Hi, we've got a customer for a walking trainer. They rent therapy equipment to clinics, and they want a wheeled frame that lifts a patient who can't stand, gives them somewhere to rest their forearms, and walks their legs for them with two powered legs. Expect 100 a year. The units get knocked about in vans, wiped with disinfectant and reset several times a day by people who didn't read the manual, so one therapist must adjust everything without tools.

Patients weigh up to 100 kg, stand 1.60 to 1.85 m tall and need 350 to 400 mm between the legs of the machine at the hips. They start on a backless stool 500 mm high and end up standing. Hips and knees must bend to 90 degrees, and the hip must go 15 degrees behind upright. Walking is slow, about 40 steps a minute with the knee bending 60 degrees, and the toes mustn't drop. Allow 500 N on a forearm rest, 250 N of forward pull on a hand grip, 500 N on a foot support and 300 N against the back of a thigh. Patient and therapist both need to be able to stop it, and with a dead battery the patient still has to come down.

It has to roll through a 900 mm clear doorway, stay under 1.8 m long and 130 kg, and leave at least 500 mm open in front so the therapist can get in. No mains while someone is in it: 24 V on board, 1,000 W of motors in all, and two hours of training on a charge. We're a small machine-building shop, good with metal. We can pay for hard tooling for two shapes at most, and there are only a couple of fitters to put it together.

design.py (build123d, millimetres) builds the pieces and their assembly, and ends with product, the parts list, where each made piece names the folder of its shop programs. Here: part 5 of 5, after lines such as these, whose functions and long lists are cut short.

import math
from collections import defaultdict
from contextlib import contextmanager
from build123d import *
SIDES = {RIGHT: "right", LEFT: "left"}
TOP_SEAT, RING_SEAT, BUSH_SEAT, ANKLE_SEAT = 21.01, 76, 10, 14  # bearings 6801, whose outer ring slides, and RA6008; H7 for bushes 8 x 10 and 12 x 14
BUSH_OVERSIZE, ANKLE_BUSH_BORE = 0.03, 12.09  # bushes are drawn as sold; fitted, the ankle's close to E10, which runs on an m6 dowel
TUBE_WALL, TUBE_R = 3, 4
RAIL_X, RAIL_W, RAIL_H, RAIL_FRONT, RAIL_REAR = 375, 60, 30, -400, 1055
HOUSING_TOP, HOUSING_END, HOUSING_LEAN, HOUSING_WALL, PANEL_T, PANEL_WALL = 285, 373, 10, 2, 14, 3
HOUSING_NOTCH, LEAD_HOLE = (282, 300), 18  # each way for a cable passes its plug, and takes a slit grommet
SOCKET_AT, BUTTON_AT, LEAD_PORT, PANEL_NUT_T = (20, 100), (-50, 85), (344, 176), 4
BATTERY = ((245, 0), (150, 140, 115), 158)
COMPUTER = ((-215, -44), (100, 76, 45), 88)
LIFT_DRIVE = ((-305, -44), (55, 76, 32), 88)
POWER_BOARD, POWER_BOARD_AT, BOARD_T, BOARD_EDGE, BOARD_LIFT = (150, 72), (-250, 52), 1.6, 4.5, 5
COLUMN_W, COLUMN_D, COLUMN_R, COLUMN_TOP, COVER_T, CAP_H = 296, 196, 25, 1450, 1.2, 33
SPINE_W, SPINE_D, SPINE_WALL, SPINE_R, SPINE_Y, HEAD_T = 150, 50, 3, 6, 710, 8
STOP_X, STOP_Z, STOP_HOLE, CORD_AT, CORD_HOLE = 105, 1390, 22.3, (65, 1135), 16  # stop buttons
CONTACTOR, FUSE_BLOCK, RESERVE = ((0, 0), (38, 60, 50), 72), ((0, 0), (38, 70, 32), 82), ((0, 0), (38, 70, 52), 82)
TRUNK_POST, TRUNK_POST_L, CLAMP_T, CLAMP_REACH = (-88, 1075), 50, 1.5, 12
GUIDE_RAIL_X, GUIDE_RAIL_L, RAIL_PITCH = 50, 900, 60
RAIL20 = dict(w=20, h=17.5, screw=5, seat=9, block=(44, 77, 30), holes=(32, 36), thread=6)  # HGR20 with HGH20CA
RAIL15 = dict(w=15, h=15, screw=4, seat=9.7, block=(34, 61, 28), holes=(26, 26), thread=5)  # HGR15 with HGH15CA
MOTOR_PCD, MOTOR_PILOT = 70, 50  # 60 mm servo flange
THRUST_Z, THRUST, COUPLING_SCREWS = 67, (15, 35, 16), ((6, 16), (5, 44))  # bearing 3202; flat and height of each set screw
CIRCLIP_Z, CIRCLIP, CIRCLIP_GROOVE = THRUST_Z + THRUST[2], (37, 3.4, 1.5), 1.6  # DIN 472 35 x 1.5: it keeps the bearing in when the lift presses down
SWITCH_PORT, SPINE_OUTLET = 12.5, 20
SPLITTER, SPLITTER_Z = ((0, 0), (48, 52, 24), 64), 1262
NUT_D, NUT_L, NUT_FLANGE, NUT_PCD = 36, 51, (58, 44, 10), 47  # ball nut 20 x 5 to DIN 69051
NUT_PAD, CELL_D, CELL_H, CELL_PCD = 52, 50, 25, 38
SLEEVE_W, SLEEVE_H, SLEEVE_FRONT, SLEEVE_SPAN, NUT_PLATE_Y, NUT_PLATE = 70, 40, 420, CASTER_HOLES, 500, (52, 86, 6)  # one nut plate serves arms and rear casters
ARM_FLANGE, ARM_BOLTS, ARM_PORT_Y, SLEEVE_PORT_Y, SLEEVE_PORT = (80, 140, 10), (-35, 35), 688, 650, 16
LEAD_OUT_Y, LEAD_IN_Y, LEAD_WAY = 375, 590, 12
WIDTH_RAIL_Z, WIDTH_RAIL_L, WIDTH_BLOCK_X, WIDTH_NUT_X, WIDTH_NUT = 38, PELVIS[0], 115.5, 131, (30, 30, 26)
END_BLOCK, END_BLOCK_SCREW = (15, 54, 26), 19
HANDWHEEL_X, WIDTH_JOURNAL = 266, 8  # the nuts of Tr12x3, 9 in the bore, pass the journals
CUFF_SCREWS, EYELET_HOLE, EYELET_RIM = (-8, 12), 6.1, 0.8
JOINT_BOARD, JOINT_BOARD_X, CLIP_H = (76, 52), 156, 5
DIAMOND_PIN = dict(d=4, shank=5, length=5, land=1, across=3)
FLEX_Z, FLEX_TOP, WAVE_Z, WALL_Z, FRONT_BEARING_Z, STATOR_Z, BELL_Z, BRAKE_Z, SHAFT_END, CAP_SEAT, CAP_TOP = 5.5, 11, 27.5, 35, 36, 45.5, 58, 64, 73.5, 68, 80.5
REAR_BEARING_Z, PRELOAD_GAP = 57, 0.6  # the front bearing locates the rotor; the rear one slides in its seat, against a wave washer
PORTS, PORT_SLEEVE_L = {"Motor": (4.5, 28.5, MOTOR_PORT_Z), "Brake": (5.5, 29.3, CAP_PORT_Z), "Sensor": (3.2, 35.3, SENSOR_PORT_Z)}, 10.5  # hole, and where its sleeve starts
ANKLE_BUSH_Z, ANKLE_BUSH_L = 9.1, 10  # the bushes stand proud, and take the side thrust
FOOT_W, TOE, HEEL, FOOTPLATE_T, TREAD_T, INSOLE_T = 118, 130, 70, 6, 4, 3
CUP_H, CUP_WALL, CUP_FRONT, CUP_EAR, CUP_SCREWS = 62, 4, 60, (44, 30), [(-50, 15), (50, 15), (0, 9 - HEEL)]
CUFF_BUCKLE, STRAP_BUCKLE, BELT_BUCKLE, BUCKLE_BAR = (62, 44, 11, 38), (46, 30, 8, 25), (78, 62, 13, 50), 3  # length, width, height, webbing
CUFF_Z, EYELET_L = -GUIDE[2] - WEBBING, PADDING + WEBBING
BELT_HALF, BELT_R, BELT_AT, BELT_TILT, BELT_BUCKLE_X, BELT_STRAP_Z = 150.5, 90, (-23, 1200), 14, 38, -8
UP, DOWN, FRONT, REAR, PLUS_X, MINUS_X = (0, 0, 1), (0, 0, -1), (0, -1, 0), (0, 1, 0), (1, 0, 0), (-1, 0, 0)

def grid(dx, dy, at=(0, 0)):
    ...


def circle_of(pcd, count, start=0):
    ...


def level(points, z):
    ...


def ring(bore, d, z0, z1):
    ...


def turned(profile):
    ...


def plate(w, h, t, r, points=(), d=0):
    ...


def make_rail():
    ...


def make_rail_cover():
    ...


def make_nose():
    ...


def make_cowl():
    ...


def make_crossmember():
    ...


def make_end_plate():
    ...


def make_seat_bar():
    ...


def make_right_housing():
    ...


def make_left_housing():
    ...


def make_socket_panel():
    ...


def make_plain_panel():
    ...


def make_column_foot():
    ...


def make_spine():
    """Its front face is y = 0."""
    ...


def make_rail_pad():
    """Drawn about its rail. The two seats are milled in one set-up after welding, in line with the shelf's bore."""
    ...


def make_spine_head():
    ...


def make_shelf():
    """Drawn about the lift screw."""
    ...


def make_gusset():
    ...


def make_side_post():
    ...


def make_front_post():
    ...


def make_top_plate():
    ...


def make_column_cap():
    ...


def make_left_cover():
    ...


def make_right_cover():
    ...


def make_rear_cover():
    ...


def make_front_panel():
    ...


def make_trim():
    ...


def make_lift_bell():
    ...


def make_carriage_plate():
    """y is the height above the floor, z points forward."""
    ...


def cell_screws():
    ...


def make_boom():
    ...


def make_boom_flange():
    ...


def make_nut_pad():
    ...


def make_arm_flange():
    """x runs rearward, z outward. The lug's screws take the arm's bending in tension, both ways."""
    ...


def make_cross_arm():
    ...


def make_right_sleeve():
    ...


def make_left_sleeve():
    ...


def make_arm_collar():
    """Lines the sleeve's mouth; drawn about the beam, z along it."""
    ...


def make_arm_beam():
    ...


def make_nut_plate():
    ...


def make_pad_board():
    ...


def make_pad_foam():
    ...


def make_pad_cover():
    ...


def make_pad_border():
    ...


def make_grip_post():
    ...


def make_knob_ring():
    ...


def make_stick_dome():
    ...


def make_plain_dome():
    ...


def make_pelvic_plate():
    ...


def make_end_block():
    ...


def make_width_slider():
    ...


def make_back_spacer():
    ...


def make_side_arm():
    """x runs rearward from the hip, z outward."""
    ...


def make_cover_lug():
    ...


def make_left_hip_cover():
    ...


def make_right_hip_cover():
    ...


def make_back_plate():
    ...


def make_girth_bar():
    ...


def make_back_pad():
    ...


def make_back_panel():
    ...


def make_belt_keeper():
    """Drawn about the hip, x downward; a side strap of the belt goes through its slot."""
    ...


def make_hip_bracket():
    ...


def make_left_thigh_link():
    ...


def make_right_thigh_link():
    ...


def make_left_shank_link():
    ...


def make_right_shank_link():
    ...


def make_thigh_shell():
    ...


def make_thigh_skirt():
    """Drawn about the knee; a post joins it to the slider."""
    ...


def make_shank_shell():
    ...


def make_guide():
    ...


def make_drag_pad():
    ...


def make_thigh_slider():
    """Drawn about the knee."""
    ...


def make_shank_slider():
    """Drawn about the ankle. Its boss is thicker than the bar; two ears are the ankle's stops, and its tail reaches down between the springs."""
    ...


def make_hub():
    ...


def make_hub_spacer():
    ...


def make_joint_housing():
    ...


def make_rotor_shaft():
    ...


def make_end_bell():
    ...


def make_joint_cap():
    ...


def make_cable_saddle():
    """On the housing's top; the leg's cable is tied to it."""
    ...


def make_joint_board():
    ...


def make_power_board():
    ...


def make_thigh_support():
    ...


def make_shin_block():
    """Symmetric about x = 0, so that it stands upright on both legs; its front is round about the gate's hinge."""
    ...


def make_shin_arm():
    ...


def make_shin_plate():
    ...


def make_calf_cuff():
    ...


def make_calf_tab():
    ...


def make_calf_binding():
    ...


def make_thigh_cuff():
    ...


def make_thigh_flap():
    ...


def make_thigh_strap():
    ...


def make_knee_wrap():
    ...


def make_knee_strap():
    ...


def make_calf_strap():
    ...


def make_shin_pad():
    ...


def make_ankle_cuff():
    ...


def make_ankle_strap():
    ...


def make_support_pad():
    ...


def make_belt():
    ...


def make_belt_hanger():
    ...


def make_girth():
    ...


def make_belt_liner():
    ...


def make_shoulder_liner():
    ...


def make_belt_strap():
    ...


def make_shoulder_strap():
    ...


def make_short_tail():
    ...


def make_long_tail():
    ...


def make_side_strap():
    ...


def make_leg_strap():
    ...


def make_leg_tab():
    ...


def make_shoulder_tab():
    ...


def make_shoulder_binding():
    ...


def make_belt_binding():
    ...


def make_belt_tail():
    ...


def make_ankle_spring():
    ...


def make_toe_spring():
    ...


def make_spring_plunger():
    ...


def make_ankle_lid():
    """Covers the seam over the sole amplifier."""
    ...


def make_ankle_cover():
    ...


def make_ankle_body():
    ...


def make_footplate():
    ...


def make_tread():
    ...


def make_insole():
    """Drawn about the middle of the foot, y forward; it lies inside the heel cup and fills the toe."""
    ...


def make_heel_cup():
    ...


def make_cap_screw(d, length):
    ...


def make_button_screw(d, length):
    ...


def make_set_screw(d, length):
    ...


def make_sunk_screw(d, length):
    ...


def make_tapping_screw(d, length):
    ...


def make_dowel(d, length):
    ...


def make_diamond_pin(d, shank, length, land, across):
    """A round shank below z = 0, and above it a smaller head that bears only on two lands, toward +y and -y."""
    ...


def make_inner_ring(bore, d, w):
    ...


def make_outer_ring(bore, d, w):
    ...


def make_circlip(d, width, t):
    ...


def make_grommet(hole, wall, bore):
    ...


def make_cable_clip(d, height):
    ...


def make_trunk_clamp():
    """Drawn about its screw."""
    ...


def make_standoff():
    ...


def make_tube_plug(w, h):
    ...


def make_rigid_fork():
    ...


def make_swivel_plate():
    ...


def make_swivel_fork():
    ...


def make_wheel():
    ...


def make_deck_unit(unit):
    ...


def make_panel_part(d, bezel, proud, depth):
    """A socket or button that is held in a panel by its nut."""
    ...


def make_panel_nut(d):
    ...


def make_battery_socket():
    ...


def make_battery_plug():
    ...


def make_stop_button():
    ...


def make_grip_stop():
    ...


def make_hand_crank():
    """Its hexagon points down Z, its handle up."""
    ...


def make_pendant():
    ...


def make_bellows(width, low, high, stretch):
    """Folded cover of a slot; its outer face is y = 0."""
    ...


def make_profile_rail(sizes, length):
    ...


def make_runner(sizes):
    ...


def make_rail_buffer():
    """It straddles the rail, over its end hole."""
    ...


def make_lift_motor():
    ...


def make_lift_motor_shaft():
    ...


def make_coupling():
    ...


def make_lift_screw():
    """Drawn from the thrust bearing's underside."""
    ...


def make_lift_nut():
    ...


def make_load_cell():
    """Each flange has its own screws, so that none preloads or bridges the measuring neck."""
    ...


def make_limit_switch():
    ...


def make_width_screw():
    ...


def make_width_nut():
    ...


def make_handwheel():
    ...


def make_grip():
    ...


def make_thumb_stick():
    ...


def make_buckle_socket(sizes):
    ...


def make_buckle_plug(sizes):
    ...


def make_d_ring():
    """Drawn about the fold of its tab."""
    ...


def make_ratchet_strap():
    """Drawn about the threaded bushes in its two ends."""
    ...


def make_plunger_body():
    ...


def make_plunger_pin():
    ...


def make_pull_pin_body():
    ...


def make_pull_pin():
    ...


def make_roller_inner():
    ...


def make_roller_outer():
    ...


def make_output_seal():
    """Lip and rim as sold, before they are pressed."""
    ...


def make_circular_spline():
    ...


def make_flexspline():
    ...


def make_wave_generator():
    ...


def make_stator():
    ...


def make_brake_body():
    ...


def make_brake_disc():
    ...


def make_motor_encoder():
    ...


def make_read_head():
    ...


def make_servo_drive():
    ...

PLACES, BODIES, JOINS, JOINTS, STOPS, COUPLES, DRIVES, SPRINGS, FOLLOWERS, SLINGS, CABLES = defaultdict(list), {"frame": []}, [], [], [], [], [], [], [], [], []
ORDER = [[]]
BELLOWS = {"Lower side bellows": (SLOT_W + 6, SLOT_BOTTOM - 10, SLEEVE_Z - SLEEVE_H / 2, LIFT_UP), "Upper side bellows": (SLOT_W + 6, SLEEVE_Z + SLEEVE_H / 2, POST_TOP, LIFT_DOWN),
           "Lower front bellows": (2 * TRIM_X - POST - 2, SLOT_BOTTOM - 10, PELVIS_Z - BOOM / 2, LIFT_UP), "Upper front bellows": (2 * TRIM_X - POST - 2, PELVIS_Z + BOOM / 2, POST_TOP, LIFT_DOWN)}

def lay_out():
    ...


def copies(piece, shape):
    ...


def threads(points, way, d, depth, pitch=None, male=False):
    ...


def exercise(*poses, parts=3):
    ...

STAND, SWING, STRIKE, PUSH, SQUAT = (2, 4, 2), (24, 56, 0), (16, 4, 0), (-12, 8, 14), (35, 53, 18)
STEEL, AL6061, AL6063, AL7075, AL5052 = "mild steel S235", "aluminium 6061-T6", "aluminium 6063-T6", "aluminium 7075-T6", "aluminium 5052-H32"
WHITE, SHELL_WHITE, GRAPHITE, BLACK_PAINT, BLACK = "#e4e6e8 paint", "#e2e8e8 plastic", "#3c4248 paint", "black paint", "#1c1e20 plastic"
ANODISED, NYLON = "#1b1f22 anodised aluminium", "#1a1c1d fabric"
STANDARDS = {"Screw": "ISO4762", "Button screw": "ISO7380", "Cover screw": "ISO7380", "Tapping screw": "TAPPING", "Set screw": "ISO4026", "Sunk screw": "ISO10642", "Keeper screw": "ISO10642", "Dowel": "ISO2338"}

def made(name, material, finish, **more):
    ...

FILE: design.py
def fasteners():
    kinds = {name: name.rpartition(" ") for name in PLACES}
    finishes = {"Cover screw": "zinc steel", "Dowel": "steel", "Sunk screw": "brass"}
    return {name: {"bought": f"{STANDARDS[kind]} {size}", "finish": finishes.get(kind, "blackened steel")} for name, (kind, _, size) in kinds.items() if kind in STANDARDS and size[-1].isdigit()}

if __name__ == "__main__":
    lay_out()
    assembly = Compound(children=[
        *copies("Crossmember", make_crossmember()),  # Crossmember
        *copies("End plate", make_end_plate()),  # End plate
        *copies("Rail", make_rail()),  # Rail
        *copies("Seat bar", make_seat_bar()),  # Seat bar
        *copies("Rail cover", make_rail_cover()),  # Rail cover
        *copies("Nut plate", make_nut_plate()),  # Nut plate
        *copies("Tube plug", make_tube_plug(RAIL_W, RAIL_H)),  # Tube plug
        *copies("Nose", make_nose()),  # Nose
        *copies("Button screw M8x20", make_button_screw(8, 20)),  # Button screw M8x20
        *copies("Cowl", make_cowl()),  # Cowl
        *copies("Tapping screw 4.2x19", make_tapping_screw(4.2, 19)),  # Tapping screw 4.2x19
        *copies("Rigid fork", make_rigid_fork()),  # Rigid fork
        *copies("Front wheel", make_wheel()),  # Front wheel
        *copies("Screw M6x16", make_cap_screw(6, 16)),  # Screw M6x16
        *copies("Swivel plate", make_swivel_plate()),  # Swivel plate
        *copies("Swivel fork", make_swivel_fork()),  # Swivel fork
        *copies("Rear wheel", make_wheel()),  # Rear wheel
        *copies("Button screw M6x16", make_button_screw(6, 16)),  # Button screw M6x16
        *copies("Column foot", make_column_foot()),  # Column foot
        *copies("Spine", make_spine()),  # Spine
        *copies("Rail pad", make_rail_pad()),  # Rail pad
        *copies("Spine head", make_spine_head()),  # Spine head
        *copies("Shelf", make_shelf()),  # Shelf
        *copies("Gusset", make_gusset()),  # Gusset
        *copies("Lift rail", make_profile_rail(RAIL20, GUIDE_RAIL_L)),  # Lift rail
        *copies("Screw M5x16", make_cap_screw(5, 16)),  # Screw M5x16
        *copies("Screw M5x20", make_cap_screw(5, 20)),  # Screw M5x20
        *copies("Lift runner", make_runner(RAIL20)),  # Lift runner
        *copies("Rail buffer", make_rail_buffer()),  # Rail buffer
        *copies("Limit switch", make_limit_switch()),  # Limit switch
        *copies("Screw M3x10", make_cap_screw(3, 10)),  # Screw M3x10
        *copies("Switch grommet", make_grommet(SWITCH_PORT, SPINE_WALL, 8)),  # Switch grommet
        *copies("Outlet grommet", make_grommet(SPINE_OUTLET, SPINE_WALL, 15)),  # Outlet grommet
        *copies("Contactor", make_deck_unit(CONTACTOR)),  # Contactor
        *copies("Reserve pack", make_deck_unit(RESERVE)),  # Reserve pack
        *copies("Fuse block", make_deck_unit(FUSE_BLOCK)),  # Fuse block
        *copies("Trunk clamp", make_trunk_clamp()),  # Trunk clamp
        *copies("Screw M5x8", make_cap_screw(5, 8)),  # Screw M5x8
        *copies("Standoff", make_standoff()),  # Standoff
        *copies("Carriage plate", make_carriage_plate()),  # Carriage plate
        *copies("Side post", make_side_post()),  # Side post
        *copies("Front post", make_front_post()),  # Front post
        *copies("Screw M10x20", make_cap_screw(10, 20)),  # Screw M10x20
        *copies("Lift bell", make_lift_bell()),  # Lift bell
        *copies("Bearing 3202 inner", make_inner_ring(*THRUST)),  # Bearing 3202 inner
        *copies("Bearing 3202 outer", make_outer_ring(*THRUST)),  # Bearing 3202 outer
        *copies("Circlip", make_circlip(*CIRCLIP)),  # Circlip
        *copies("Lift screw", make_lift_screw()),  # Lift screw
        *copies("Lift nut", make_lift_nut()),  # Lift nut
        *copies("Lock nut", ring(15, 25, 0, 9)),  # Lock nut
        *copies("Coupling", make_coupling()),  # Coupling
        *copies("Load cell", make_load_cell()),  # Load cell
        *copies("Lift motor", make_lift_motor()),  # Lift motor
        *copies("Lift motor shaft", make_lift_motor_shaft()),  # Lift motor shaft
        *copies("Set screw M5x12", make_set_screw(5, 12)),  # Set screw M5x12
        *copies("Screw M5x30", make_cap_screw(5, 30)),  # Screw M5x30
        *copies("Boom", make_boom()),  # Boom
        *copies("Boom flange", make_boom_flange()),  # Boom flange
        *copies("Nut pad", make_nut_pad()),  # Nut pad
        *copies("Boom grommet", make_grommet(24, TUBE_WALL, 19)),  # Boom grommet
        *copies("Screw M10x25", make_cap_screw(10, 25)),  # Screw M10x25
        *copies("Splitter", make_deck_unit(SPLITTER)),  # Splitter
        *copies("Screw M3x8", make_cap_screw(3, 8)),  # Screw M3x8
        *copies("Top plate", make_top_plate()),  # Top plate
        *copies("Screw M6x20", make_cap_screw(6, 20)),  # Screw M6x20
        *copies("Bearing 6801 inner", make_inner_ring(12, 21, 5)),  # Bearing 6801 inner
        *copies("Bearing 6801 outer", make_outer_ring(12, 21, 5)),  # Bearing 6801 outer
        *copies("Column cap", make_column_cap()),  # Column cap
        *copies("Holding magnet", turned([(0, 0), (6, 0), (6, 3), (0, 3)])),  # Holding magnet
        *copies("Arm flange", make_arm_flange()),  # Arm flange
        *copies("Cross arm", make_cross_arm()),  # Cross arm
        *copies("Right sleeve", make_right_sleeve()),  # Right sleeve
        *copies("Screw M8x25", make_cap_screw(8, 25)),  # Screw M8x25
        *copies("Lead grommet", make_grommet(LEAD_WAY, TUBE_WALL, 3.2)),  # Lead grommet
        *copies("Sleeve grommet", make_grommet(SLEEVE_PORT, TUBE_WALL, 11)),  # Sleeve grommet
        *copies("Sleeve plug", make_tube_plug(SLEEVE_W, SLEEVE_H)),  # Sleeve plug
        *copies("Arm collar", make_arm_collar()),  # Arm collar
        *copies("Arm beam", make_arm_beam()),  # Arm beam
        *copies("Pad board", make_pad_board()),  # Pad board
        *copies("Pad foam", make_pad_foam()),  # Pad foam
        *copies("Pad cover", make_pad_cover()),  # Pad cover
        *copies("Pad border", make_pad_border()),  # Pad border
        *copies("Tapping screw 4.2x13", make_tapping_screw(4.2, 13)),  # Tapping screw 4.2x13
        *copies("Lead bush", ring(3.4, 12, 0, 10)),  # Lead bush
        *copies("Grip post", make_grip_post()),  # Grip post
        *copies("Screw M4x8", make_cap_screw(4, 8)),  # Screw M4x8
        *copies("Grip", make_grip()),  # Grip
        *copies("Knob ring", make_knob_ring()),  # Knob ring
        *copies("Stick dome", make_stick_dome()),  # Stick dome
        *copies("Thumb stick", make_thumb_stick()),  # Thumb stick
        *copies("Grip stop", make_grip_stop()),  # Grip stop
        *copies("Screw M6x14", make_cap_screw(6, 14)),  # Screw M6x14
        *copies("Left sleeve", make_left_sleeve()),  # Left sleeve
        *copies("Plain dome", make_plain_dome()),  # Plain dome
        *copies("Battery", make_deck_unit(BATTERY)),  # Battery
        *copies("Screw M3x6", make_cap_screw(3, 6)),  # Screw M3x6
        *copies("Computer", make_deck_unit(COMPUTER)),  # Computer
        *copies("Lift drive", make_deck_unit(LIFT_DRIVE)),  # Lift drive
        *copies("Board spacer", ring(3.2, 6, 0, BOARD_LIFT)),  # Board spacer
        *copies("Power board", make_power_board()),  # Power board
        *copies("Screw M3x12", make_cap_screw(3, 12)),  # Screw M3x12
        *copies("Right housing", make_right_housing()),  # Right housing
        *copies("Socket panel", make_socket_panel()),  # Socket panel
        *copies("Battery socket", make_battery_socket()),  # Battery socket
        *copies("Panel nut M16", make_panel_nut(16)),  # Panel nut M16
        *copies("Power button", make_panel_part(19, 24, 3, 25)),  # Power button
        *copies("Panel nut M19", make_panel_nut(19)),  # Panel nut M19
        *copies("Button screw M3x6", make_button_screw(3, 6)),  # Button screw M3x6
        *copies("Left housing", make_left_housing()),  # Left housing
        *copies("Plain panel", make_plain_panel()),  # Plain panel
        *copies("Battery grommet", make_grommet(LEAD_HOLE, HOUSING_WALL, 5.8)),  # Battery grommet
        *copies("Battery plug", make_battery_plug()),  # Battery plug
        *copies("Lower side bellows", make_bellows(*BELLOWS["Lower side bellows"])),  # Lower side bellows
        *copies("Upper side bellows", make_bellows(*BELLOWS["Upper side bellows"])),  # Upper side bellows
        *copies("Lower front bellows", make_bellows(*BELLOWS["Lower front bellows"])),  # Lower front bellows
        *copies("Upper front bellows", make_bellows(*BELLOWS["Upper front bellows"])),  # Upper front bellows
        *copies("Rear cover", make_rear_cover()),  # Rear cover
        *copies("Cord grommet", make_grommet(CORD_HOLE, COVER_T, 5.2)),  # Cord grommet
        *copies("Stop button", make_stop_button()),  # Stop button
        *copies("Reset button", make_panel_part(19, 24, 3, 25)),  # Reset button
        *copies("Release button", make_panel_part(19, 24, 3, 25)),  # Release button
        *copies("Panel nut M22", make_panel_nut(22)),  # Panel nut M22
        *copies("Front panel", make_front_panel()),  # Front panel
        *copies("Right cover", make_right_cover()),  # Right cover
        *copies("Cover screw M4x8", make_button_screw(4, 8)),  # Cover screw M4x8
        *copies("Trim", make_trim()),  # Trim
        *copies("Button screw M4x12", make_button_screw(4, 12)),  # Button screw M4x12
        *copies("Left cover", make_left_cover()),  # Left cover
        *copies("Pendant", make_pendant()),  # Pendant
        *copies("Pendant plate", turned([(0, 0), (7, 0), (7, 1), (0, 1)])),  # Pendant plate
        *copies("Hand crank", make_hand_crank()),  # Hand crank
        *copies("Pelvic plate", make_pelvic_plate()),  # Pelvic plate
        *copies("Screw M10x22", make_cap_screw(10, 22)),  # Screw M10x22
        *copies("Width rail", make_profile_rail(RAIL15, WIDTH_RAIL_L)),  # Width rail
        *copies("Screw M4x20", make_cap_screw(4, 20)),  # Screw M4x20
        *copies("Width runner", make_runner(RAIL15)),  # Width runner
        *copies("Width screw", make_width_screw()),  # Width screw
        *copies("Width nut", make_width_nut()),  # Width nut
        *copies("End block", make_end_block()),  # End block
        *copies("Screw bush", ring(WIDTH_JOURNAL + 0.05, BUSH_SEAT + BUSH_OVERSIZE, 0, END_BLOCK[0])),  # Screw bush
        *copies("Handwheel", make_handwheel()),  # Handwheel
        *copies("Set screw M4x6", make_set_screw(4, 6)),  # Set screw M4x6
        *copies("Width slider", make_width_slider()),  # Width slider
        *copies("Side arm", make_side_arm()),  # Side arm
        *copies("Screw M4x12", make_cap_screw(4, 12)),  # Screw M4x12
        *copies("Cover lug", make_cover_lug()),  # Cover lug
        *copies("Screw M4x35", make_cap_screw(4, 35)),  # Screw M4x35
        *copies("Back spacer", make_back_spacer()),  # Back spacer
        *copies("Back plate", make_back_plate()),  # Back plate
        *copies("Screw M6x75", make_cap_screw(6, 75)),  # Screw M6x75
        *copies("Right thigh link", make_right_thigh_link()),  # Right thigh link
        *copies("Left thigh link", make_left_thigh_link()),  # Left thigh link
        *copies("Hard dowel 6x20", make_dowel(6, 20)),  # Hard dowel 6x20
        *copies("Roller ring inner", make_roller_inner()),  # Roller ring inner
        *copies("Roller ring outer", make_roller_outer()),  # Roller ring outer
        *copies("Hub", make_hub()),  # Hub
        *copies("Output seal", make_output_seal()),  # Output seal
        *copies("Hub spacer", make_hub_spacer()),  # Hub spacer
        *copies("Dowel 4x12", make_dowel(4, 12)),  # Dowel 4x12
        *copies("Diamond pin", make_diamond_pin(**DIAMOND_PIN)),  # Diamond pin
        *copies("Angle ring", ring(53, 64, 16, 17.5)),  # Angle ring
        *copies("Flexspline", make_flexspline()),  # Flexspline
        *copies("Screw M4x10", make_cap_screw(4, 10)),  # Screw M4x10
        *copies("Joint housing", make_joint_housing()),  # Joint housing
        *copies("Stator", make_stator()),  # Stator
        *copies("Rotor shaft", make_rotor_shaft()),  # Rotor shaft
        *copies("Rotor", ring(13, 37, STATOR_Z - 0.5, STATOR_Z + 9.5)),  # Rotor
        *copies("End bell", make_end_bell()),  # End bell
        *copies("Bearing 688 inner", make_inner_ring(8, 16, 5)),  # Bearing 688 inner
        *copies("Bearing 688 outer", make_outer_ring(8, 16, 5)),  # Bearing 688 outer
        *copies("Wave washer", ring(13, 15.8, 0, PRELOAD_GAP + 0.2)),  # Wave washer
        *copies("Brake body", make_brake_body()),  # Brake body
        *copies("Brake disc", make_brake_disc()),  # Brake disc
        *copies("Encoder magnet", turned([(0, 0), (3, 0), (3, 2.5), (0, 2.5)])),  # Encoder magnet
        *copies("Motor encoder", make_motor_encoder()),  # Motor encoder
        *copies("Joint cap", make_joint_cap()),  # Joint cap
        *copies("Cable saddle", make_cable_saddle()),  # Cable saddle
        *copies("Screw M3x16", make_cap_screw(3, 16)),  # Screw M3x16
        *copies("Circular spline", make_circular_spline()),  # Circular spline
        *copies("Screw M3x14", make_cap_screw(3, 14)),  # Screw M3x14
        *copies("Wave generator", make_wave_generator()),  # Wave generator
        *copies("Read head", make_read_head()),  # Read head
        *copies("Motor lead sleeve", ring(PORTS["Motor"][0] - 0.9, PORTS["Motor"][0], 0, PORT_SLEEVE_L)),  # Motor lead sleeve
        *copies("Brake lead sleeve", ring(PORTS["Brake"][0] - 0.9, PORTS["Brake"][0], 0, PORT_SLEEVE_L)),  # Brake lead sleeve
        *copies("Sensor lead sleeve", ring(PORTS["Sensor"][0] - 0.9, PORTS["Sensor"][0], 0, PORT_SLEEVE_L)),  # Sensor lead sleeve
        *copies("Servo drive", make_servo_drive()),  # Servo drive
        *copies("Joint board", make_joint_board()),  # Joint board
        *copies("Cable clip", make_cable_clip(5.5, CLIP_H)),  # Cable clip
        *copies("Hip bracket", make_hip_bracket()),  # Hip bracket
        *copies("Belt keeper", make_belt_keeper()),  # Belt keeper
        *copies("Keeper screw M5x16", make_sunk_screw(5, 16)),  # Keeper screw M5x16
        *copies("Right shank link", make_right_shank_link()),  # Right shank link
        *copies("Left shank link", make_left_shank_link()),  # Left shank link
        *copies("Thigh slider", make_thigh_slider()),  # Thigh slider
        *copies("Shank slider", make_shank_slider()),  # Shank slider
        *copies("Hard dowel 12x36", make_dowel(12, 36)),  # Hard dowel 12x36
        *copies("Ankle body", make_ankle_body()),  # Ankle body
        *copies("Ankle bush", ring(ANKLE_BUSH_BORE, ANKLE_SEAT + BUSH_OVERSIZE, 0, ANKLE_BUSH_L)),  # Ankle bush
        *copies("Sole amplifier", plate(13, 18, 21, 2)),  # Sole amplifier
        *copies("Ankle spring", make_ankle_spring()),  # Ankle spring
        *copies("Spring plunger", make_spring_plunger()),  # Spring plunger
        *copies("Toe spring", make_toe_spring()),  # Toe spring
        *copies("Ankle cover", make_ankle_cover()),  # Ankle cover
        *copies("Ankle lid", make_ankle_lid()),  # Ankle lid
        *copies("Footplate", make_footplate()),  # Footplate
        *copies("Heel cup", make_heel_cup()),  # Heel cup
        *copies("Tapping screw 2.9x13", make_tapping_screw(2.9, 13)),  # Tapping screw 2.9x13
        *copies("Sole sensor", turned([(0, 0), (10, 0), (10, INSOLE_T), (0, INSOLE_T)])),  # Sole sensor
        *copies("Insole", make_insole()),  # Insole
        *copies("Ratchet strap", make_ratchet_strap()),  # Ratchet strap
        *copies("Sunk screw M4x8", make_sunk_screw(4, 8)),  # Sunk screw M4x8
        *copies("Tread", make_tread()),  # Tread
        *copies("Guide", make_guide()),  # Guide
        *copies("Drag pad", make_drag_pad()),  # Drag pad
        *copies("Dowel 6x14", make_dowel(6, 14)),  # Dowel 6x14
        *copies("Plunger body", make_plunger_body()),  # Plunger body
        *copies("Plunger pin", make_plunger_pin()),  # Plunger pin
        *copies("Shin block", make_shin_block()),  # Shin block
        *copies("Button screw M5x30", make_button_screw(5, 30)),  # Button screw M5x30
        *copies("Thigh support", make_thigh_support()),  # Thigh support
        *copies("Button screw M5x16", make_button_screw(5, 16)),  # Button screw M5x16
        *copies("Thigh shell", make_thigh_shell()),  # Thigh shell
        *copies("Thigh skirt", make_thigh_skirt()),  # Thigh skirt
        *copies("Tapping screw 2.9x16", make_tapping_screw(2.9, 16)),  # Tapping screw 2.9x16
        *copies("Button screw M3x8", make_button_screw(3, 8)),  # Button screw M3x8
        *copies("Shank shell", make_shank_shell()),  # Shank shell
        *copies("Support pad", make_support_pad()),  # Support pad
        *copies("Thigh cuff", make_thigh_cuff()),  # Thigh cuff
        *copies("Eyelet", turned([(2.1, -EYELET_L), (3, -EYELET_L), (3, 0), (6, 0), (6, EYELET_RIM), (2.1, EYELET_RIM)])),  # Eyelet
        *copies("Thigh flap", make_thigh_flap()),  # Thigh flap
        *copies("Thigh strap", make_thigh_strap()),  # Thigh strap
        *copies("Cuff buckle", make_buckle_socket(CUFF_BUCKLE)),  # Cuff buckle
        *copies("Cuff buckle plug", make_buckle_plug(CUFF_BUCKLE)),  # Cuff buckle plug
        *copies("Knee wrap", make_knee_wrap()),  # Knee wrap
        *copies("Knee strap", make_knee_strap()),  # Knee strap
        *copies("Shin arm", make_shin_arm()),  # Shin arm
        *copies("Shin plate", make_shin_plate()),  # Shin plate
        *copies("Calf cuff", make_calf_cuff()),  # Calf cuff
        *copies("Calf binding", make_calf_binding()),  # Calf binding
        *copies("Shin pad", make_shin_pad()),  # Shin pad
        *copies("Calf strap", make_calf_strap()),  # Calf strap
        *copies("Calf tab", make_calf_tab()),  # Calf tab
        *copies("Pull pin", make_pull_pin()),  # Pull pin
        *copies("Pull pin body", make_pull_pin_body()),  # Pull pin body
        *copies("Hinge bolt", make_cap_screw(6, 62)),  # Hinge bolt
        *copies("Ankle cuff", make_ankle_cuff()),  # Ankle cuff
        *copies("Ankle strap", make_ankle_strap()),  # Ankle strap
        *copies("Strap buckle", make_buckle_socket(STRAP_BUCKLE)),  # Strap buckle
        *copies("Strap buckle plug", make_buckle_plug(STRAP_BUCKLE)),  # Strap buckle plug
        *copies("Right hip cover", make_right_hip_cover()),  # Right hip cover
        *copies("Button screw M4x8", make_button_screw(4, 8)),  # Button screw M4x8
        *copies("Left hip cover", make_left_hip_cover()),  # Left hip cover
        *copies("Back pad", make_back_pad()),  # Back pad
        *copies("Back panel", make_back_panel()),  # Back panel
        *copies("Belt hanger", make_belt_hanger()),  # Belt hanger
        *copies("Belt", make_belt()),  # Belt
        *copies("Belt liner", make_belt_liner()),  # Belt liner
        *copies("Belt binding", make_belt_binding()),  # Belt binding
        *copies("Belt strap", make_belt_strap()),  # Belt strap
        *copies("Side strap", make_side_strap()),  # Side strap
        *copies("Belt buckle", make_buckle_socket(BELT_BUCKLE)),  # Belt buckle
        *copies("Belt buckle plug", make_buckle_plug(BELT_BUCKLE)),  # Belt buckle plug
        *copies("D-ring", make_d_ring()),  # D-ring
        *copies("Belt tail", make_belt_tail()),  # Belt tail
        *copies("Leg tab", make_leg_tab()),  # Leg tab
        *copies("Leg strap", make_leg_strap()),  # Leg strap
        *copies("Shoulder strap", make_shoulder_strap()),  # Shoulder strap
        *copies("Shoulder liner", make_shoulder_liner()),  # Shoulder liner
        *copies("Shoulder binding", make_shoulder_binding()),  # Shoulder binding
        *copies("Shoulder tab", make_shoulder_tab()),  # Shoulder tab
        *copies("Short tail", make_short_tail()),  # Short tail
        *copies("Long tail", make_long_tail()),  # Long tail
        *copies("Girth", make_girth()),  # Girth
        *copies("Girth bar", make_girth_bar()),  # Girth bar
    ])

    product = {
        "name": "Lower-limb rehabilitation exoskeleton trainer",
        "yearly": 100,
        "pieces": {
            "Crossmember": made("Crossmember", STEEL, GRAPHITE),
            "End plate": made("End plate", STEEL, GRAPHITE),
            "Rail": made("Rail", "structural steel S355", GRAPHITE),
            "Seat bar": made("Seat bar", STEEL, GRAPHITE),
            "Rail cover": made("Rail cover", "ABS", SHELL_WHITE),
            "Nut plate": made("Nut plate", "stainless steel 304", "stainless steel"),
            "Nose": made("Nose", AL6061, WHITE),
            "Cowl": made("Cowl", "PA12", WHITE),
            "Column foot": made("Column foot", STEEL, GRAPHITE),
            "Spine": made("Spine", STEEL, GRAPHITE),
            "Rail pad": made("Rail pad", STEEL, GRAPHITE),
            "Spine head": made("Spine head", STEEL, GRAPHITE),
            "Shelf": made("Shelf", STEEL, GRAPHITE),
            "Gusset": made("Gusset", STEEL, GRAPHITE),
            "Carriage plate": made("Carriage plate", AL6061, "aluminium"),
            "Side post": made("Side post", AL6063, "aluminium"),
            "Front post": made("Front post", AL6063, "aluminium"),
            "Lift bell": made("Lift bell", AL6061, "aluminium"),
            "Boom": made("Boom", STEEL, BLACK_PAINT),
            "Boom flange": made("Boom flange", STEEL, BLACK_PAINT),
            "Nut pad": made("Nut pad", STEEL, BLACK_PAINT),
            "Top plate": made("Top plate", AL6061, "aluminium"),
            "Column cap": made("Column cap", "PA12", GRAPHITE),
            "Arm flange": made("Arm flange", AL6061, WHITE),
            "Cross arm": made("Cross arm", AL6061, WHITE),
            "Right sleeve": made("Right sleeve", AL6061, WHITE),
            "Arm collar": made("Arm collar", "PA12", BLACK),
            "Arm beam": made("Arm beam", AL6063, WHITE),
            "Pad board": made("Pad board", "plywood", "plywood"),
            "Pad foam": made("Pad foam", "foam", "grey foam"),
            "Pad cover": made("Pad cover", "leather", "#b4b2b4 plastic"),
            "Pad border": made("Pad border", "leather", "#b4b2b4 plastic"),
            "Grip post": made("Grip post", AL6061, "aluminium"),
            "Knob ring": made("Knob ring", "PA12", "#cfd6d6 paint"),
            "Stick dome": made("Stick dome", "PA12", "#cfd6d6 paint"),
            "Left sleeve": made("Left sleeve", AL6061, WHITE),
            "Plain dome": made("Plain dome", "PA12", "#cfd6d6 paint"),
            "Power board": made("Power board", "FR4", "green plastic"),
            "Right housing": made("Right housing", AL5052, WHITE),
            "Socket panel": made("Socket panel", "PA12", "#74747f paint"),
            "Left housing": made("Left housing", AL5052, WHITE),
            "Plain panel": made("Plain panel", "PA12", "#74747f paint"),
            "Rear cover": made("Rear cover", AL5052, WHITE),
            "Front panel": made("Front panel", AL5052, GRAPHITE),
            "Right cover": made("Right cover", AL5052, WHITE),
            "Trim": made("Trim", AL6063, "#c8283c paint"),
            "Left cover": made("Left cover", AL5052, WHITE),
            "Pelvic plate": made("Pelvic plate", AL6061, ANODISED),
            "End block": made("End block", AL6061, "aluminium"),
            "Width slider": made("Width slider", AL6061, ANODISED),
            "Side arm": made("Side arm", AL6061, ANODISED),
            "Cover lug": made("Cover lug", AL6061, "aluminium"),
            "Back spacer": made("Back spacer", AL6061, "aluminium"),
            "Back plate": made("Back plate", AL6061, ANODISED),
            "Right thigh link": made("Right thigh link", AL7075, ANODISED),
            "Left thigh link": made("Left thigh link", AL7075, ANODISED),
            "Hub": made("Hub", "steel C45", "steel"),
            "Hub spacer": made("Hub spacer", "stainless steel 304", "stainless steel"),
            "Joint housing": made("Joint housing", AL7075, ANODISED),
            "Rotor shaft": made("Rotor shaft", "steel C45", "steel"),
            "End bell": made("End bell", AL6061, "aluminium"),
            "Joint cap": made("Joint cap", AL6061, ANODISED),
            "Cable saddle": made("Cable saddle", "PA12", BLACK),
            "Joint board": made("Joint board", "FR4", "green plastic"),
            "Hip bracket": made("Hip bracket", AL7075, ANODISED),
            "Belt keeper": made("Belt keeper", AL7075, "aluminium"),
            "Right shank link": made("Right shank link", AL7075, ANODISED),
            "Left shank link": made("Left shank link", AL7075, ANODISED),
            "Thigh slider": made("Thigh slider", AL7075, ANODISED),
            "Shank slider": made("Shank slider", AL7075, ANODISED),
            "Ankle body": made("Ankle body", AL6061, ANODISED),
            "Ankle spring": made("Ankle spring", "spring steel", "steel"),
            "Spring plunger": made("Spring plunger", "brass C360", "brass"),
            "Toe spring": made("Toe spring", "spring steel", "steel"),
            "Ankle cover": made("Ankle cover", AL6061, ANODISED),
            "Ankle lid": made("Ankle lid", "PA12", BLACK),
            "Footplate": made("Footplate", AL7075, ANODISED),
            "Heel cup": made("Heel cup", "PA12", BLACK),
            "Insole": made("Insole", "rubber NR", "black rubber"),
            "Tread": made("Tread", "rubber NR", "black rubber"),
            "Guide": made("Guide", AL6061, ANODISED),
            "Drag pad": made("Drag pad", "rubber NBR", "black rubber"),
            "Shin block": made("Shin block", AL6061, ANODISED),
            "Thigh support": made("Thigh support", AL6061, ANODISED),
            "Thigh shell": made("Thigh shell", "PC-ABS", SHELL_WHITE),
            "Thigh skirt": made("Thigh skirt", "PA12", "#e2e8e8 paint"),
            "Shank shell": made("Shank shell", "PC-ABS", SHELL_WHITE),
            "Support pad": made("Support pad", "foam", NYLON),
            "Thigh cuff": made("Thigh cuff", "fabric", NYLON),
            "Thigh flap": made("Thigh flap", "fabric", NYLON),
            "Thigh strap": made("Thigh strap", "fabric", "#2a2c2e fabric"),
            "Knee wrap": made("Knee wrap", "fabric", NYLON),
            "Knee strap": made("Knee strap", "fabric", "#2a2c2e fabric"),
            "Shin arm": made("Shin arm", AL6061, ANODISED),
            "Shin plate": made("Shin plate", AL6061, "aluminium"),
            "Calf cuff": made("Calf cuff", "fabric", NYLON),
            "Calf binding": made("Calf binding", "fabric", "#2a2c2e fabric"),
            "Shin pad": made("Shin pad", "foam", NYLON),
            "Calf strap": made("Calf strap", "fabric", "#2a2c2e fabric"),
            "Calf tab": made("Calf tab", "fabric", "#2a2c2e fabric"),
            "Ankle cuff": made("Ankle cuff", "fabric", NYLON),
            "Ankle strap": made("Ankle strap", "fabric", "#2a2c2e fabric"),
            "Right hip cover": made("Right hip cover", "PA12", WHITE),
            "Left hip cover": made("Left hip cover", "PA12", WHITE),
            "Back pad": made("Back pad", "fabric", NYLON),
            "Back panel": made("Back panel", "fabric", NYLON),
            "Belt hanger": made("Belt hanger", "fabric", "#2a2c2e fabric"),
            "Belt": made("Belt", "fabric", NYLON),
            "Belt liner": made("Belt liner", "fabric", NYLON),
            "Belt binding": made("Belt binding", "fabric", "#2a2c2e fabric"),
            "Belt strap": made("Belt strap", "fabric", "#f0b030 fabric"),
            "Side strap": made("Side strap", "fabric", "#f0b030 fabric"),
            "Belt tail": made("Belt tail", "fabric", "#2a2c2e fabric"),
            "Leg tab": made("Leg tab", "fabric", "#2a2c2e fabric"),
            "Leg strap": made("Leg strap", "fabric", "#2a2c2e fabric"),
            "Shoulder strap": made("Shoulder strap", "fabric", NYLON),
            "Shoulder liner": made("Shoulder liner", "fabric", NYLON),
            "Shoulder binding": made("Shoulder binding", "fabric", "#2a2c2e fabric"),
            "Shoulder tab": made("Shoulder tab", "fabric", "#2a2c2e fabric"),
            "Short tail": made("Short tail", "fabric", "#2a2c2e fabric"),
            "Long tail": made("Long tail", "fabric", "#2a2c2e fabric"),
            "Girth": made("Girth", "fabric", "#2a2c2e fabric"),
            "Girth bar": made("Girth bar", AL6061, ANODISED),
            "Tube plug": {"bought": "ribbed tube plug 60 x 30", "finish": BLACK, "material": "HDPE", "grams": 9},
            "Rigid fork": {"bought": "rigid plate caster 80 mm with foot brake, 100 kg", "finish": "blackened steel", "grams": 430},
            "Front wheel": {"bought": "rigid plate caster 80 mm with foot brake, 100 kg", "finish": "#3f6f92 plastic", "material": "TPU", "grams": 150},
            "Swivel plate": {"bought": "swivel plate caster 80 mm, 100 kg", "finish": "blackened steel", "grams": 220},
            "Swivel fork": {"bought": "swivel plate caster 80 mm, 100 kg", "finish": "blackened steel", "grams": 240},
            "Rear wheel": {"bought": "swivel plate caster 80 mm, 100 kg", "finish": "#2f6fb5 plastic", "material": "TPU", "grams": 150},
            "Lift rail": {"bought": "linear guide HGR20 x 900 with two HGH20CA", "finish": "steel", "grams": 1980},
            "Lift runner": {"bought": "linear guide HGR20 x 900 with two HGH20CA", "finish": "steel", "grams": 300, "threads": threads(level(grid(*RAIL20["holes"]), 30), DOWN, 5, RAIL20["thread"])},
            "Rail buffer": {"bought": "end buffer for guide rails of size 20, polyurethane on a steel core", "finish": "black plastic", "grams": 45},
            "Limit switch": {"bought": "inductive limit switch 24 V, 8 mm on all metals", "finish": BLACK, "grams": 25},
            "Switch grommet": {"bought": "rubber grommet for a 12.5 mm hole", "finish": "black rubber", "material": "rubber EPDM", "grams": 0.7},
            "Outlet grommet": {"bought": "rubber grommet for a 20 mm hole", "finish": "black rubber", "material": "rubber EPDM", "grams": 1.5},
            "Contactor": {"bought": "sealed DC contactor 100 A with mirror contact, coil 24 V 4 W", "finish": BLACK, "grams": 190},
            "Reserve pack": {"bought": "reserve battery 24 V 1 Ah, nickel-metal hydride, with trickle charger and fuse", "finish": BLACK, "grams": 280},
            "Fuse block": {"bought": "covered fuse and terminal block 32 V 100 A, with fuses of 30 and 40 A", "finish": BLACK, "grams": 110},
            "Trunk clamp": {"bought": "P-clip 10.5 mm for M5", "finish": BLACK, "material": "PA6", "grams": 1.5},
            "Standoff": {"bought": "hexagon standoff M5 x 50, male and female", "finish": "zinc steel", "grams": 21, "threads": threads([(0, 0, 0)], DOWN, 5, 10, male=True) + threads([(0, 0, TRUNK_POST_L)], DOWN, 5, 10)},
            "Bearing 3202 inner": {"bought": "double-row angular contact bearing 3202-2RS", "finish": "steel", "grams": 22},
            "Bearing 3202 outer": {"bought": "double-row angular contact bearing 3202-2RS", "finish": "steel", "grams": 44},
            "Circlip": {"bought": "internal circlip DIN 472 35 x 1.5", "finish": "blackened steel", "material": "spring steel", "flexible": True, "grams": 3.5},
            "Lift screw": {"bought": "ball screw set 20 x 5 with machined ends and flanged nut", "finish": "steel", "grams": 2100, "threads": threads([(0, 0, 0)], DOWN, 15, 12, 1, True)},
            "Lift nut": {"bought": "ball screw set 20 x 5 with machined ends and flanged nut", "finish": "steel", "grams": 290},
            "Lock nut": {"bought": "bearing lock nut M15x1", "finish": "steel", "grams": 20, "threads": threads([(0, 0, 0)], UP, 15, 9, 1)},
            "Coupling": {"bought": "jaw coupling 40 mm, bores 12 and 14", "finish": "aluminium", "grams": 140, "threads": threads([(20, 0, z) for _, z in COUPLING_SCREWS], MINUS_X, 5, 13)},
            "Load cell": {"bought": "two-flange load cell 5 kN with through bore", "finish": "stainless steel", "grams": 230,
                          "threads": threads(level(circle_of(NUT_PCD, 4, 45), 0), UP, 6, 9) + threads(level(cell_screws(), CELL_H), DOWN, 5, 10)},
            "Lift motor": {"bought": "brushless servo motor 24 V 400 W with 3:1 gearhead, brake and encoder", "finish": BLACK_PAINT, "grams": 2900, "threads": threads(level(circle_of(MOTOR_PCD, 4, 45), 0), DOWN, 5, 11)},
            "Lift motor shaft": {"bought": "brushless servo motor 24 V 400 W with 3:1 gearhead, brake and encoder", "finish": "steel", "grams": 80},
            "Boom grommet": {"bought": "slit rubber grommet for a 24 mm hole", "finish": "black rubber", "material": "rubber EPDM", "grams": 2},
            "Splitter": {"bought": "24 V 60 A splitter with two 20 A fuses, CAN, load cell and analogue inputs", "finish": BLACK, "grams": 90},
            "Bearing 6801 inner": {"bought": "BEARING 6801"},
            "Bearing 6801 outer": {"bought": "BEARING 6801"},
            "Holding magnet": {"bought": "MAGNET 12x3"},
            "Lead grommet": {"bought": "slit rubber grommet for a 12 mm hole", "finish": "black rubber", "material": "rubber EPDM", "grams": 0.4},
            "Sleeve grommet": {"bought": "rubber grommet for a 16 mm hole", "finish": "black rubber", "material": "rubber EPDM", "grams": 1},
            "Sleeve plug": {"bought": "ribbed tube plug 70 x 40", "finish": SHELL_WHITE, "material": "HDPE", "grams": 12},
            "Lead bush": {"bought": "slit rubber cable bush 12 x 10", "finish": "black rubber", "material": "rubber EPDM", "grams": 1.2},
            "Grip": {"bought": "push-on handlebar grip 22.2 x 102", "finish": "#2c3234 rubber", "grams": 55},
            "Thumb stick": {"bought": "Hall thumb stick 5 V, 12 mm", "finish": BLACK, "grams": 12},

            "Grip stop": {"bought": "emergency stop button 16 mm, latching, two break contacts 24 V 3 A", "finish": "red plastic", "grams": 20, "threads": threads([(0, 0, 0)], DOWN, 16, 24, 1, True)},
            "Battery": {"bought": "lithium-ion battery pack 25.2 V 20 Ah, 60 A, 100 A peak, in a hard case, with protection board and thermistor", "finish": "#28486e plastic", "grams": 3400},
            "Computer": {"bought": "embedded computer 24 V 10 W with CAN", "finish": "aluminium", "grams": 380},
            "Lift drive": {"bought": "servo drive 24 V, 20 A, 40 A peak, with CAN and a brake output fed from its DC bus", "finish": BLACK_PAINT, "grams": 170},
            "Board spacer": {"bought": "nylon spacer 3.2 x 6 x 5", "finish": "white plastic", "material": "PA6", "grams": 0.1},
            "Battery socket": {"bought": "panel socket M16, four poles, 5 A", "finish": BLACK, "grams": 18, "threads": threads([(0, 0, 0)], DOWN, 16, 12, 1, True)},
            "Panel nut M16": {"bought": "panel nut M16x1", "finish": "zinc steel", "grams": 4, "threads": threads([(0, 0, 0)], UP, 16, PANEL_NUT_T, 1)},
            "Power button": {"bought": "latching push button 19 mm, 24 V 3 A", "finish": "stainless steel", "grams": 20, "threads": threads([(0, 0, 0)], DOWN, 19, 12, 1, True)},
            "Panel nut M19": {"bought": "panel nut M19x1", "finish": "zinc steel", "grams": 4, "threads": threads([(0, 0, 0)], UP, 19, PANEL_NUT_T, 1)},
            "Battery grommet": {"bought": "slit rubber grommet for an 18 mm hole", "finish": "black rubber", "material": "rubber EPDM", "grams": 0.5},
            "Battery plug": {"bought": "cable plug M16, four poles, 5 A", "finish": BLACK, "grams": 22},
            "Lower side bellows": {"bought": "folded way cover, lower side", "finish": "#1e1e20 fabric", "material": "fabric", "grams": 45},
            "Upper side bellows": {"bought": "folded way cover, upper side", "finish": "#1e1e20 fabric", "material": "fabric", "grams": 15},
            "Lower front bellows": {"bought": "folded way cover, lower front", "finish": "#1e1e20 fabric", "material": "fabric", "grams": 60},
            "Upper front bellows": {"bought": "folded way cover, upper front", "finish": "#1e1e20 fabric", "material": "fabric", "grams": 28},
            "Cord grommet": {"bought": "slit rubber grommet for a 16 mm hole in thin sheet", "finish": "black rubber", "material": "rubber EPDM", "grams": 0.5},
            "Stop button": {"bought": "emergency stop button 22 mm, latching, two break contacts 24 V 3 A", "finish": "red plastic", "grams": 45, "threads": threads([(0, 0, 0)], DOWN, 22, 12, 1.5, True)},
            "Reset button": {"bought": "momentary push button 19 mm, 24 V 3 A", "finish": "stainless steel", "grams": 20, "threads": threads([(0, 0, 0)], DOWN, 19, 12, 1, True)},
            "Release button": {"bought": "momentary push button 19 mm, 24 V 3 A", "finish": "stainless steel", "grams": 20, "threads": threads([(0, 0, 0)], DOWN, 19, 12, 1, True)},
            "Panel nut M22": {"bought": "panel nut M22x1.5", "finish": "zinc steel", "grams": 4, "threads": threads([(0, 0, 0)], UP, 22, PANEL_NUT_T, 1.5)},
            "Pendant": {"bought": "hand pendant 24 V, two keys, steel back", "finish": SHELL_WHITE, "grams": 70},
            "Pendant plate": {"bought": "hand pendant 24 V, two keys, steel back", "finish": "zinc steel", "material": "mild steel S235", "grams": 1},
            "Hand crank": {"bought": "hand crank 100 mm with 6 mm hexagon", "finish": "zinc steel", "material": "mild steel S235", "grams": 110},
            "Width rail": {"bought": "linear guide HGR15 x 432 with two HGH15CA", "finish": "steel", "grams": 622},
            "Width runner": {"bought": "linear guide HGR15 x 432 with two HGH15CA", "finish": "steel", "grams": 180, "threads": threads(level(grid(*RAIL15["holes"]), 28), DOWN, 4, RAIL15["thread"])},
            "Width screw": {"bought": "lead screw set Tr12x3 left and right, with two block nuts", "finish": "steel", "grams": 370},
            "Width nut": {"bought": "lead screw set Tr12x3 left and right, with two block nuts", "finish": "bronze", "grams": 150, "threads": threads([(0, y * 10.5, 0) for y in (-1, 1)], DOWN, 4, 7)},
            "Screw bush": {"bought": "plain bush 8 x 10 x 15", "finish": "bronze", "grams": 4},
            "Handwheel": {"bought": "aluminium handwheel 64 mm with handle", "finish": ANODISED, "grams": 110, "threads": threads([(10, 0, 4)], MINUS_X, 4, 6)},
            "Diamond pin": {"bought": "hardened and ground diamond locating pin, small head 4 g6, shank 5 m6, 10 long", "finish": "steel", "material": "bearing steel 100Cr6"},
            "Hard dowel 6x20": {"bought": "hardened and ground dowel pin ISO 8734 6 x 20", "finish": "steel", "material": "bearing steel 100Cr6"},
            "Roller ring inner": {"bought": "crossed-roller bearing RA6008", "finish": "steel", "grams": 42},
            "Roller ring outer": {"bought": "crossed-roller bearing RA6008", "finish": "steel", "grams": 48},
            "Output seal": {"bought": "lip seal 65 x 72 x 3.5", "finish": "black rubber", "material": "rubber NBR", "grams": 4},
            "Angle ring": {"bought": "magnetic ring of an absolute encoder, 64 mm", "finish": "blackened steel", "grams": 9},
            "Flexspline": {"bought": "strain wave reducer set, standard cup, size 20, 160:1", "finish": "steel", "grams": 60},
            "Stator": {"bought": "frameless brushless motor 60 mm, 24 V 150 W, 0.32 N m", "finish": "copper", "grams": 150},
            "Rotor": {"bought": "frameless brushless motor 60 mm, 24 V 150 W, 0.32 N m", "finish": "blackened steel", "grams": 62},
            "Bearing 688 inner": {"bought": "BEARING 688"},
            "Bearing 688 outer": {"bought": "BEARING 688"},
            "Wave washer": {"bought": "wave washer for a 16 mm bearing, 13 x 15.8, 0.8 high", "finish": "steel", "material": "spring steel", "flexible": True, "grams": 0.1},
            "Brake body": {"bought": "spring-applied brake 24 V 5 W, 0.5 N m", "finish": "zinc steel", "grams": 85},
            "Brake disc": {"bought": "spring-applied brake 24 V 5 W, 0.5 N m", "finish": "steel", "grams": 10},
            "Encoder magnet": {"bought": "MAGNET 6x2.5"},
            "Motor encoder": {"bought": "magnetic kit encoder 5 V, 14 bit, adhesive base", "finish": BLACK, "grams": 5},
            "Circular spline": {"bought": "strain wave reducer set, standard cup, size 20, 160:1", "finish": "steel", "grams": 110},
            "Wave generator": {"bought": "strain wave reducer set, standard cup, size 20, 160:1", "finish": "steel", "grams": 110},
            "Read head": {"bought": "read head of an absolute encoder, 5 V, 18 bit", "finish": "green plastic", "grams": 2},
            "Motor lead sleeve": {"bought": "silicone sleeving 4.5 mm", "finish": "black rubber", "material": "silicone", "grams": 0.1},
            "Brake lead sleeve": {"bought": "silicone sleeving 5.5 mm", "finish": "black rubber", "material": "silicone", "grams": 0.1},
            "Sensor lead sleeve": {"bought": "silicone sleeving 3.2 mm", "finish": "black rubber", "material": "silicone", "grams": 0.1},
            "Servo drive": {"bought": "servo drive 24 V, 10 A, 20 A peak, with CAN and a brake output fed from its DC bus", "finish": BLACK_PAINT, "grams": 45},
            "Cable clip": {"bought": "self-adhesive cable clip 5.5 mm", "finish": BLACK, "material": "PA6", "grams": 0.6},
            "Hard dowel 12x36": {"bought": "hardened and ground dowel pin ISO 8734 12 x 36", "finish": "steel", "material": "bearing steel 100Cr6"},
            "Ankle bush": {"bought": "self-lubricating polymer plain bush 12 x 14 x 10, bore E10, 80 MPa", "finish": BLACK, "grams": 0.6},
            "Sole amplifier": {"bought": "two-channel force sensor amplifier 5 V", "finish": "green plastic", "grams": 8},
            "Sole sensor": {"bought": "force-sensing resistor 20 mm with puck", "finish": BLACK, "grams": 2},
            "Ratchet strap": {"bought": "ratchet binding strap with buckle and M4 bushes", "finish": BLACK, "material": "TPU", "grams": 45, "threads": [t for x in SIDES for t in threads([(x * (FOOT_W / 2 - 1 - CUP_WALL), 0, 0)], (-x, 0, 0), 4, 4)]},
            "Plunger body": {"bought": "index plunger M8, 5 mm pin, spring-loaded, with pull tab", "finish": "steel", "grams": 5, "threads": threads([(0, 0, 0)], DOWN, 8, 11, male=True)},
            "Plunger pin": {"bought": "index plunger M8, 5 mm pin, spring-loaded, with pull tab", "finish": BLACK, "grams": 9},
            "Eyelet": {"bought": "flanged eyelet 4.2 x 6 x 6.5", "finish": "brass", "grams": 1.2},
            "Cuff buckle": {"bought": "side-release buckle 38 mm with ladder lock, 2 kN", "finish": "#3a3e42 plastic", "material": "acetal (POM)", "grams": 9},
            "Cuff buckle plug": {"bought": "side-release buckle 38 mm with ladder lock, 2 kN", "finish": "#3a3e42 plastic", "material": "acetal (POM)", "grams": 9},
            "Pull pin": {"bought": "index plunger M10, 6 mm pin, spring-loaded, with tall knob", "finish": "blackened steel", "grams": 24},
            "Pull pin body": {"bought": "index plunger M10, 6 mm pin, spring-loaded, with tall knob", "finish": "steel", "grams": 22, "threads": threads([(0, 0, 0)], DOWN, 10, 20, male=True)},
            "Hinge bolt": {"bought": "hinge bolt M6 x 62, plain shank, with locking patch", "finish": "blackened steel", "grams": 17, "threads": threads([(0, 0, -44)], DOWN, 6, 18, male=True)},
            "Strap buckle": {"bought": "side-release buckle 25 mm with ladder lock", "finish": "#3a3e42 plastic", "material": "acetal (POM)", "grams": 4},
            "Strap buckle plug": {"bought": "side-release buckle 25 mm with ladder lock", "finish": "#3a3e42 plastic", "material": "acetal (POM)", "grams": 4},
            "Belt buckle": {"bought": "quick-release belt buckle 50 mm with ladder lock, 3 kN", "finish": "#3a3e42 plastic", "material": "acetal (POM)", "grams": 22},
            "Belt buckle plug": {"bought": "quick-release belt buckle 50 mm with ladder lock, 3 kN", "finish": "#3a3e42 plastic", "material": "acetal (POM)", "grams": 22},
            "D-ring": {"bought": "D-ring for 20 mm webbing", "finish": BLACK, "material": "acetal (POM)", "grams": 2},
            **fasteners(),
        },
        "bodies": BODIES,
        "joins": JOINS,
        "joints": JOINTS,
        "stops": STOPS,
        "couples": COUPLES,
        "drives": DRIVES,
        "springs": SPRINGS,
        "followers": FOLLOWERS,
        "slings": SLINGS,
        "cables": CABLES,
        "order": ORDER[0],
        "tools": [{"on": "Belt-1", "at": [0, *BELT_AT], "payload_kg": 100}],
        "carries": [{"on": ["Leg strap-1", "Leg strap-2"], "newtons": 1000}, {"on": ["Pad cover-1", "Pad cover-2"], "newtons": 500}],
        "show": exercise((STAND, STAND, 1), (SWING, STAND, 0.5), (STRIKE, PUSH, 0.5), (STAND, SWING, 0.5), (PUSH, STRIKE, 0.5), (SWING, STAND, 0.5), (STAND, STAND, 0.5),
                         (SQUAT, SQUAT, 0.9), (STAND, STAND, 0.9)),
        "spec": {"grams": 100000, "volts": 24, "watts": 1000,
                 "loads": [{"on": "Back plate-1", "newtons": 1000, "way": list(DOWN)}, {"on": "Belt keeper-1", "newtons": 1000, "way": list(DOWN)},
                           {"on": "Footplate-1", "newtons": 500, "way": list(DOWN)}, {"on": "Thigh support-1", "newtons": 300, "way": list(REAR)},
                           {"on": "Grip-1", "newtons": 250, "way": list(FRONT)}]},
    }
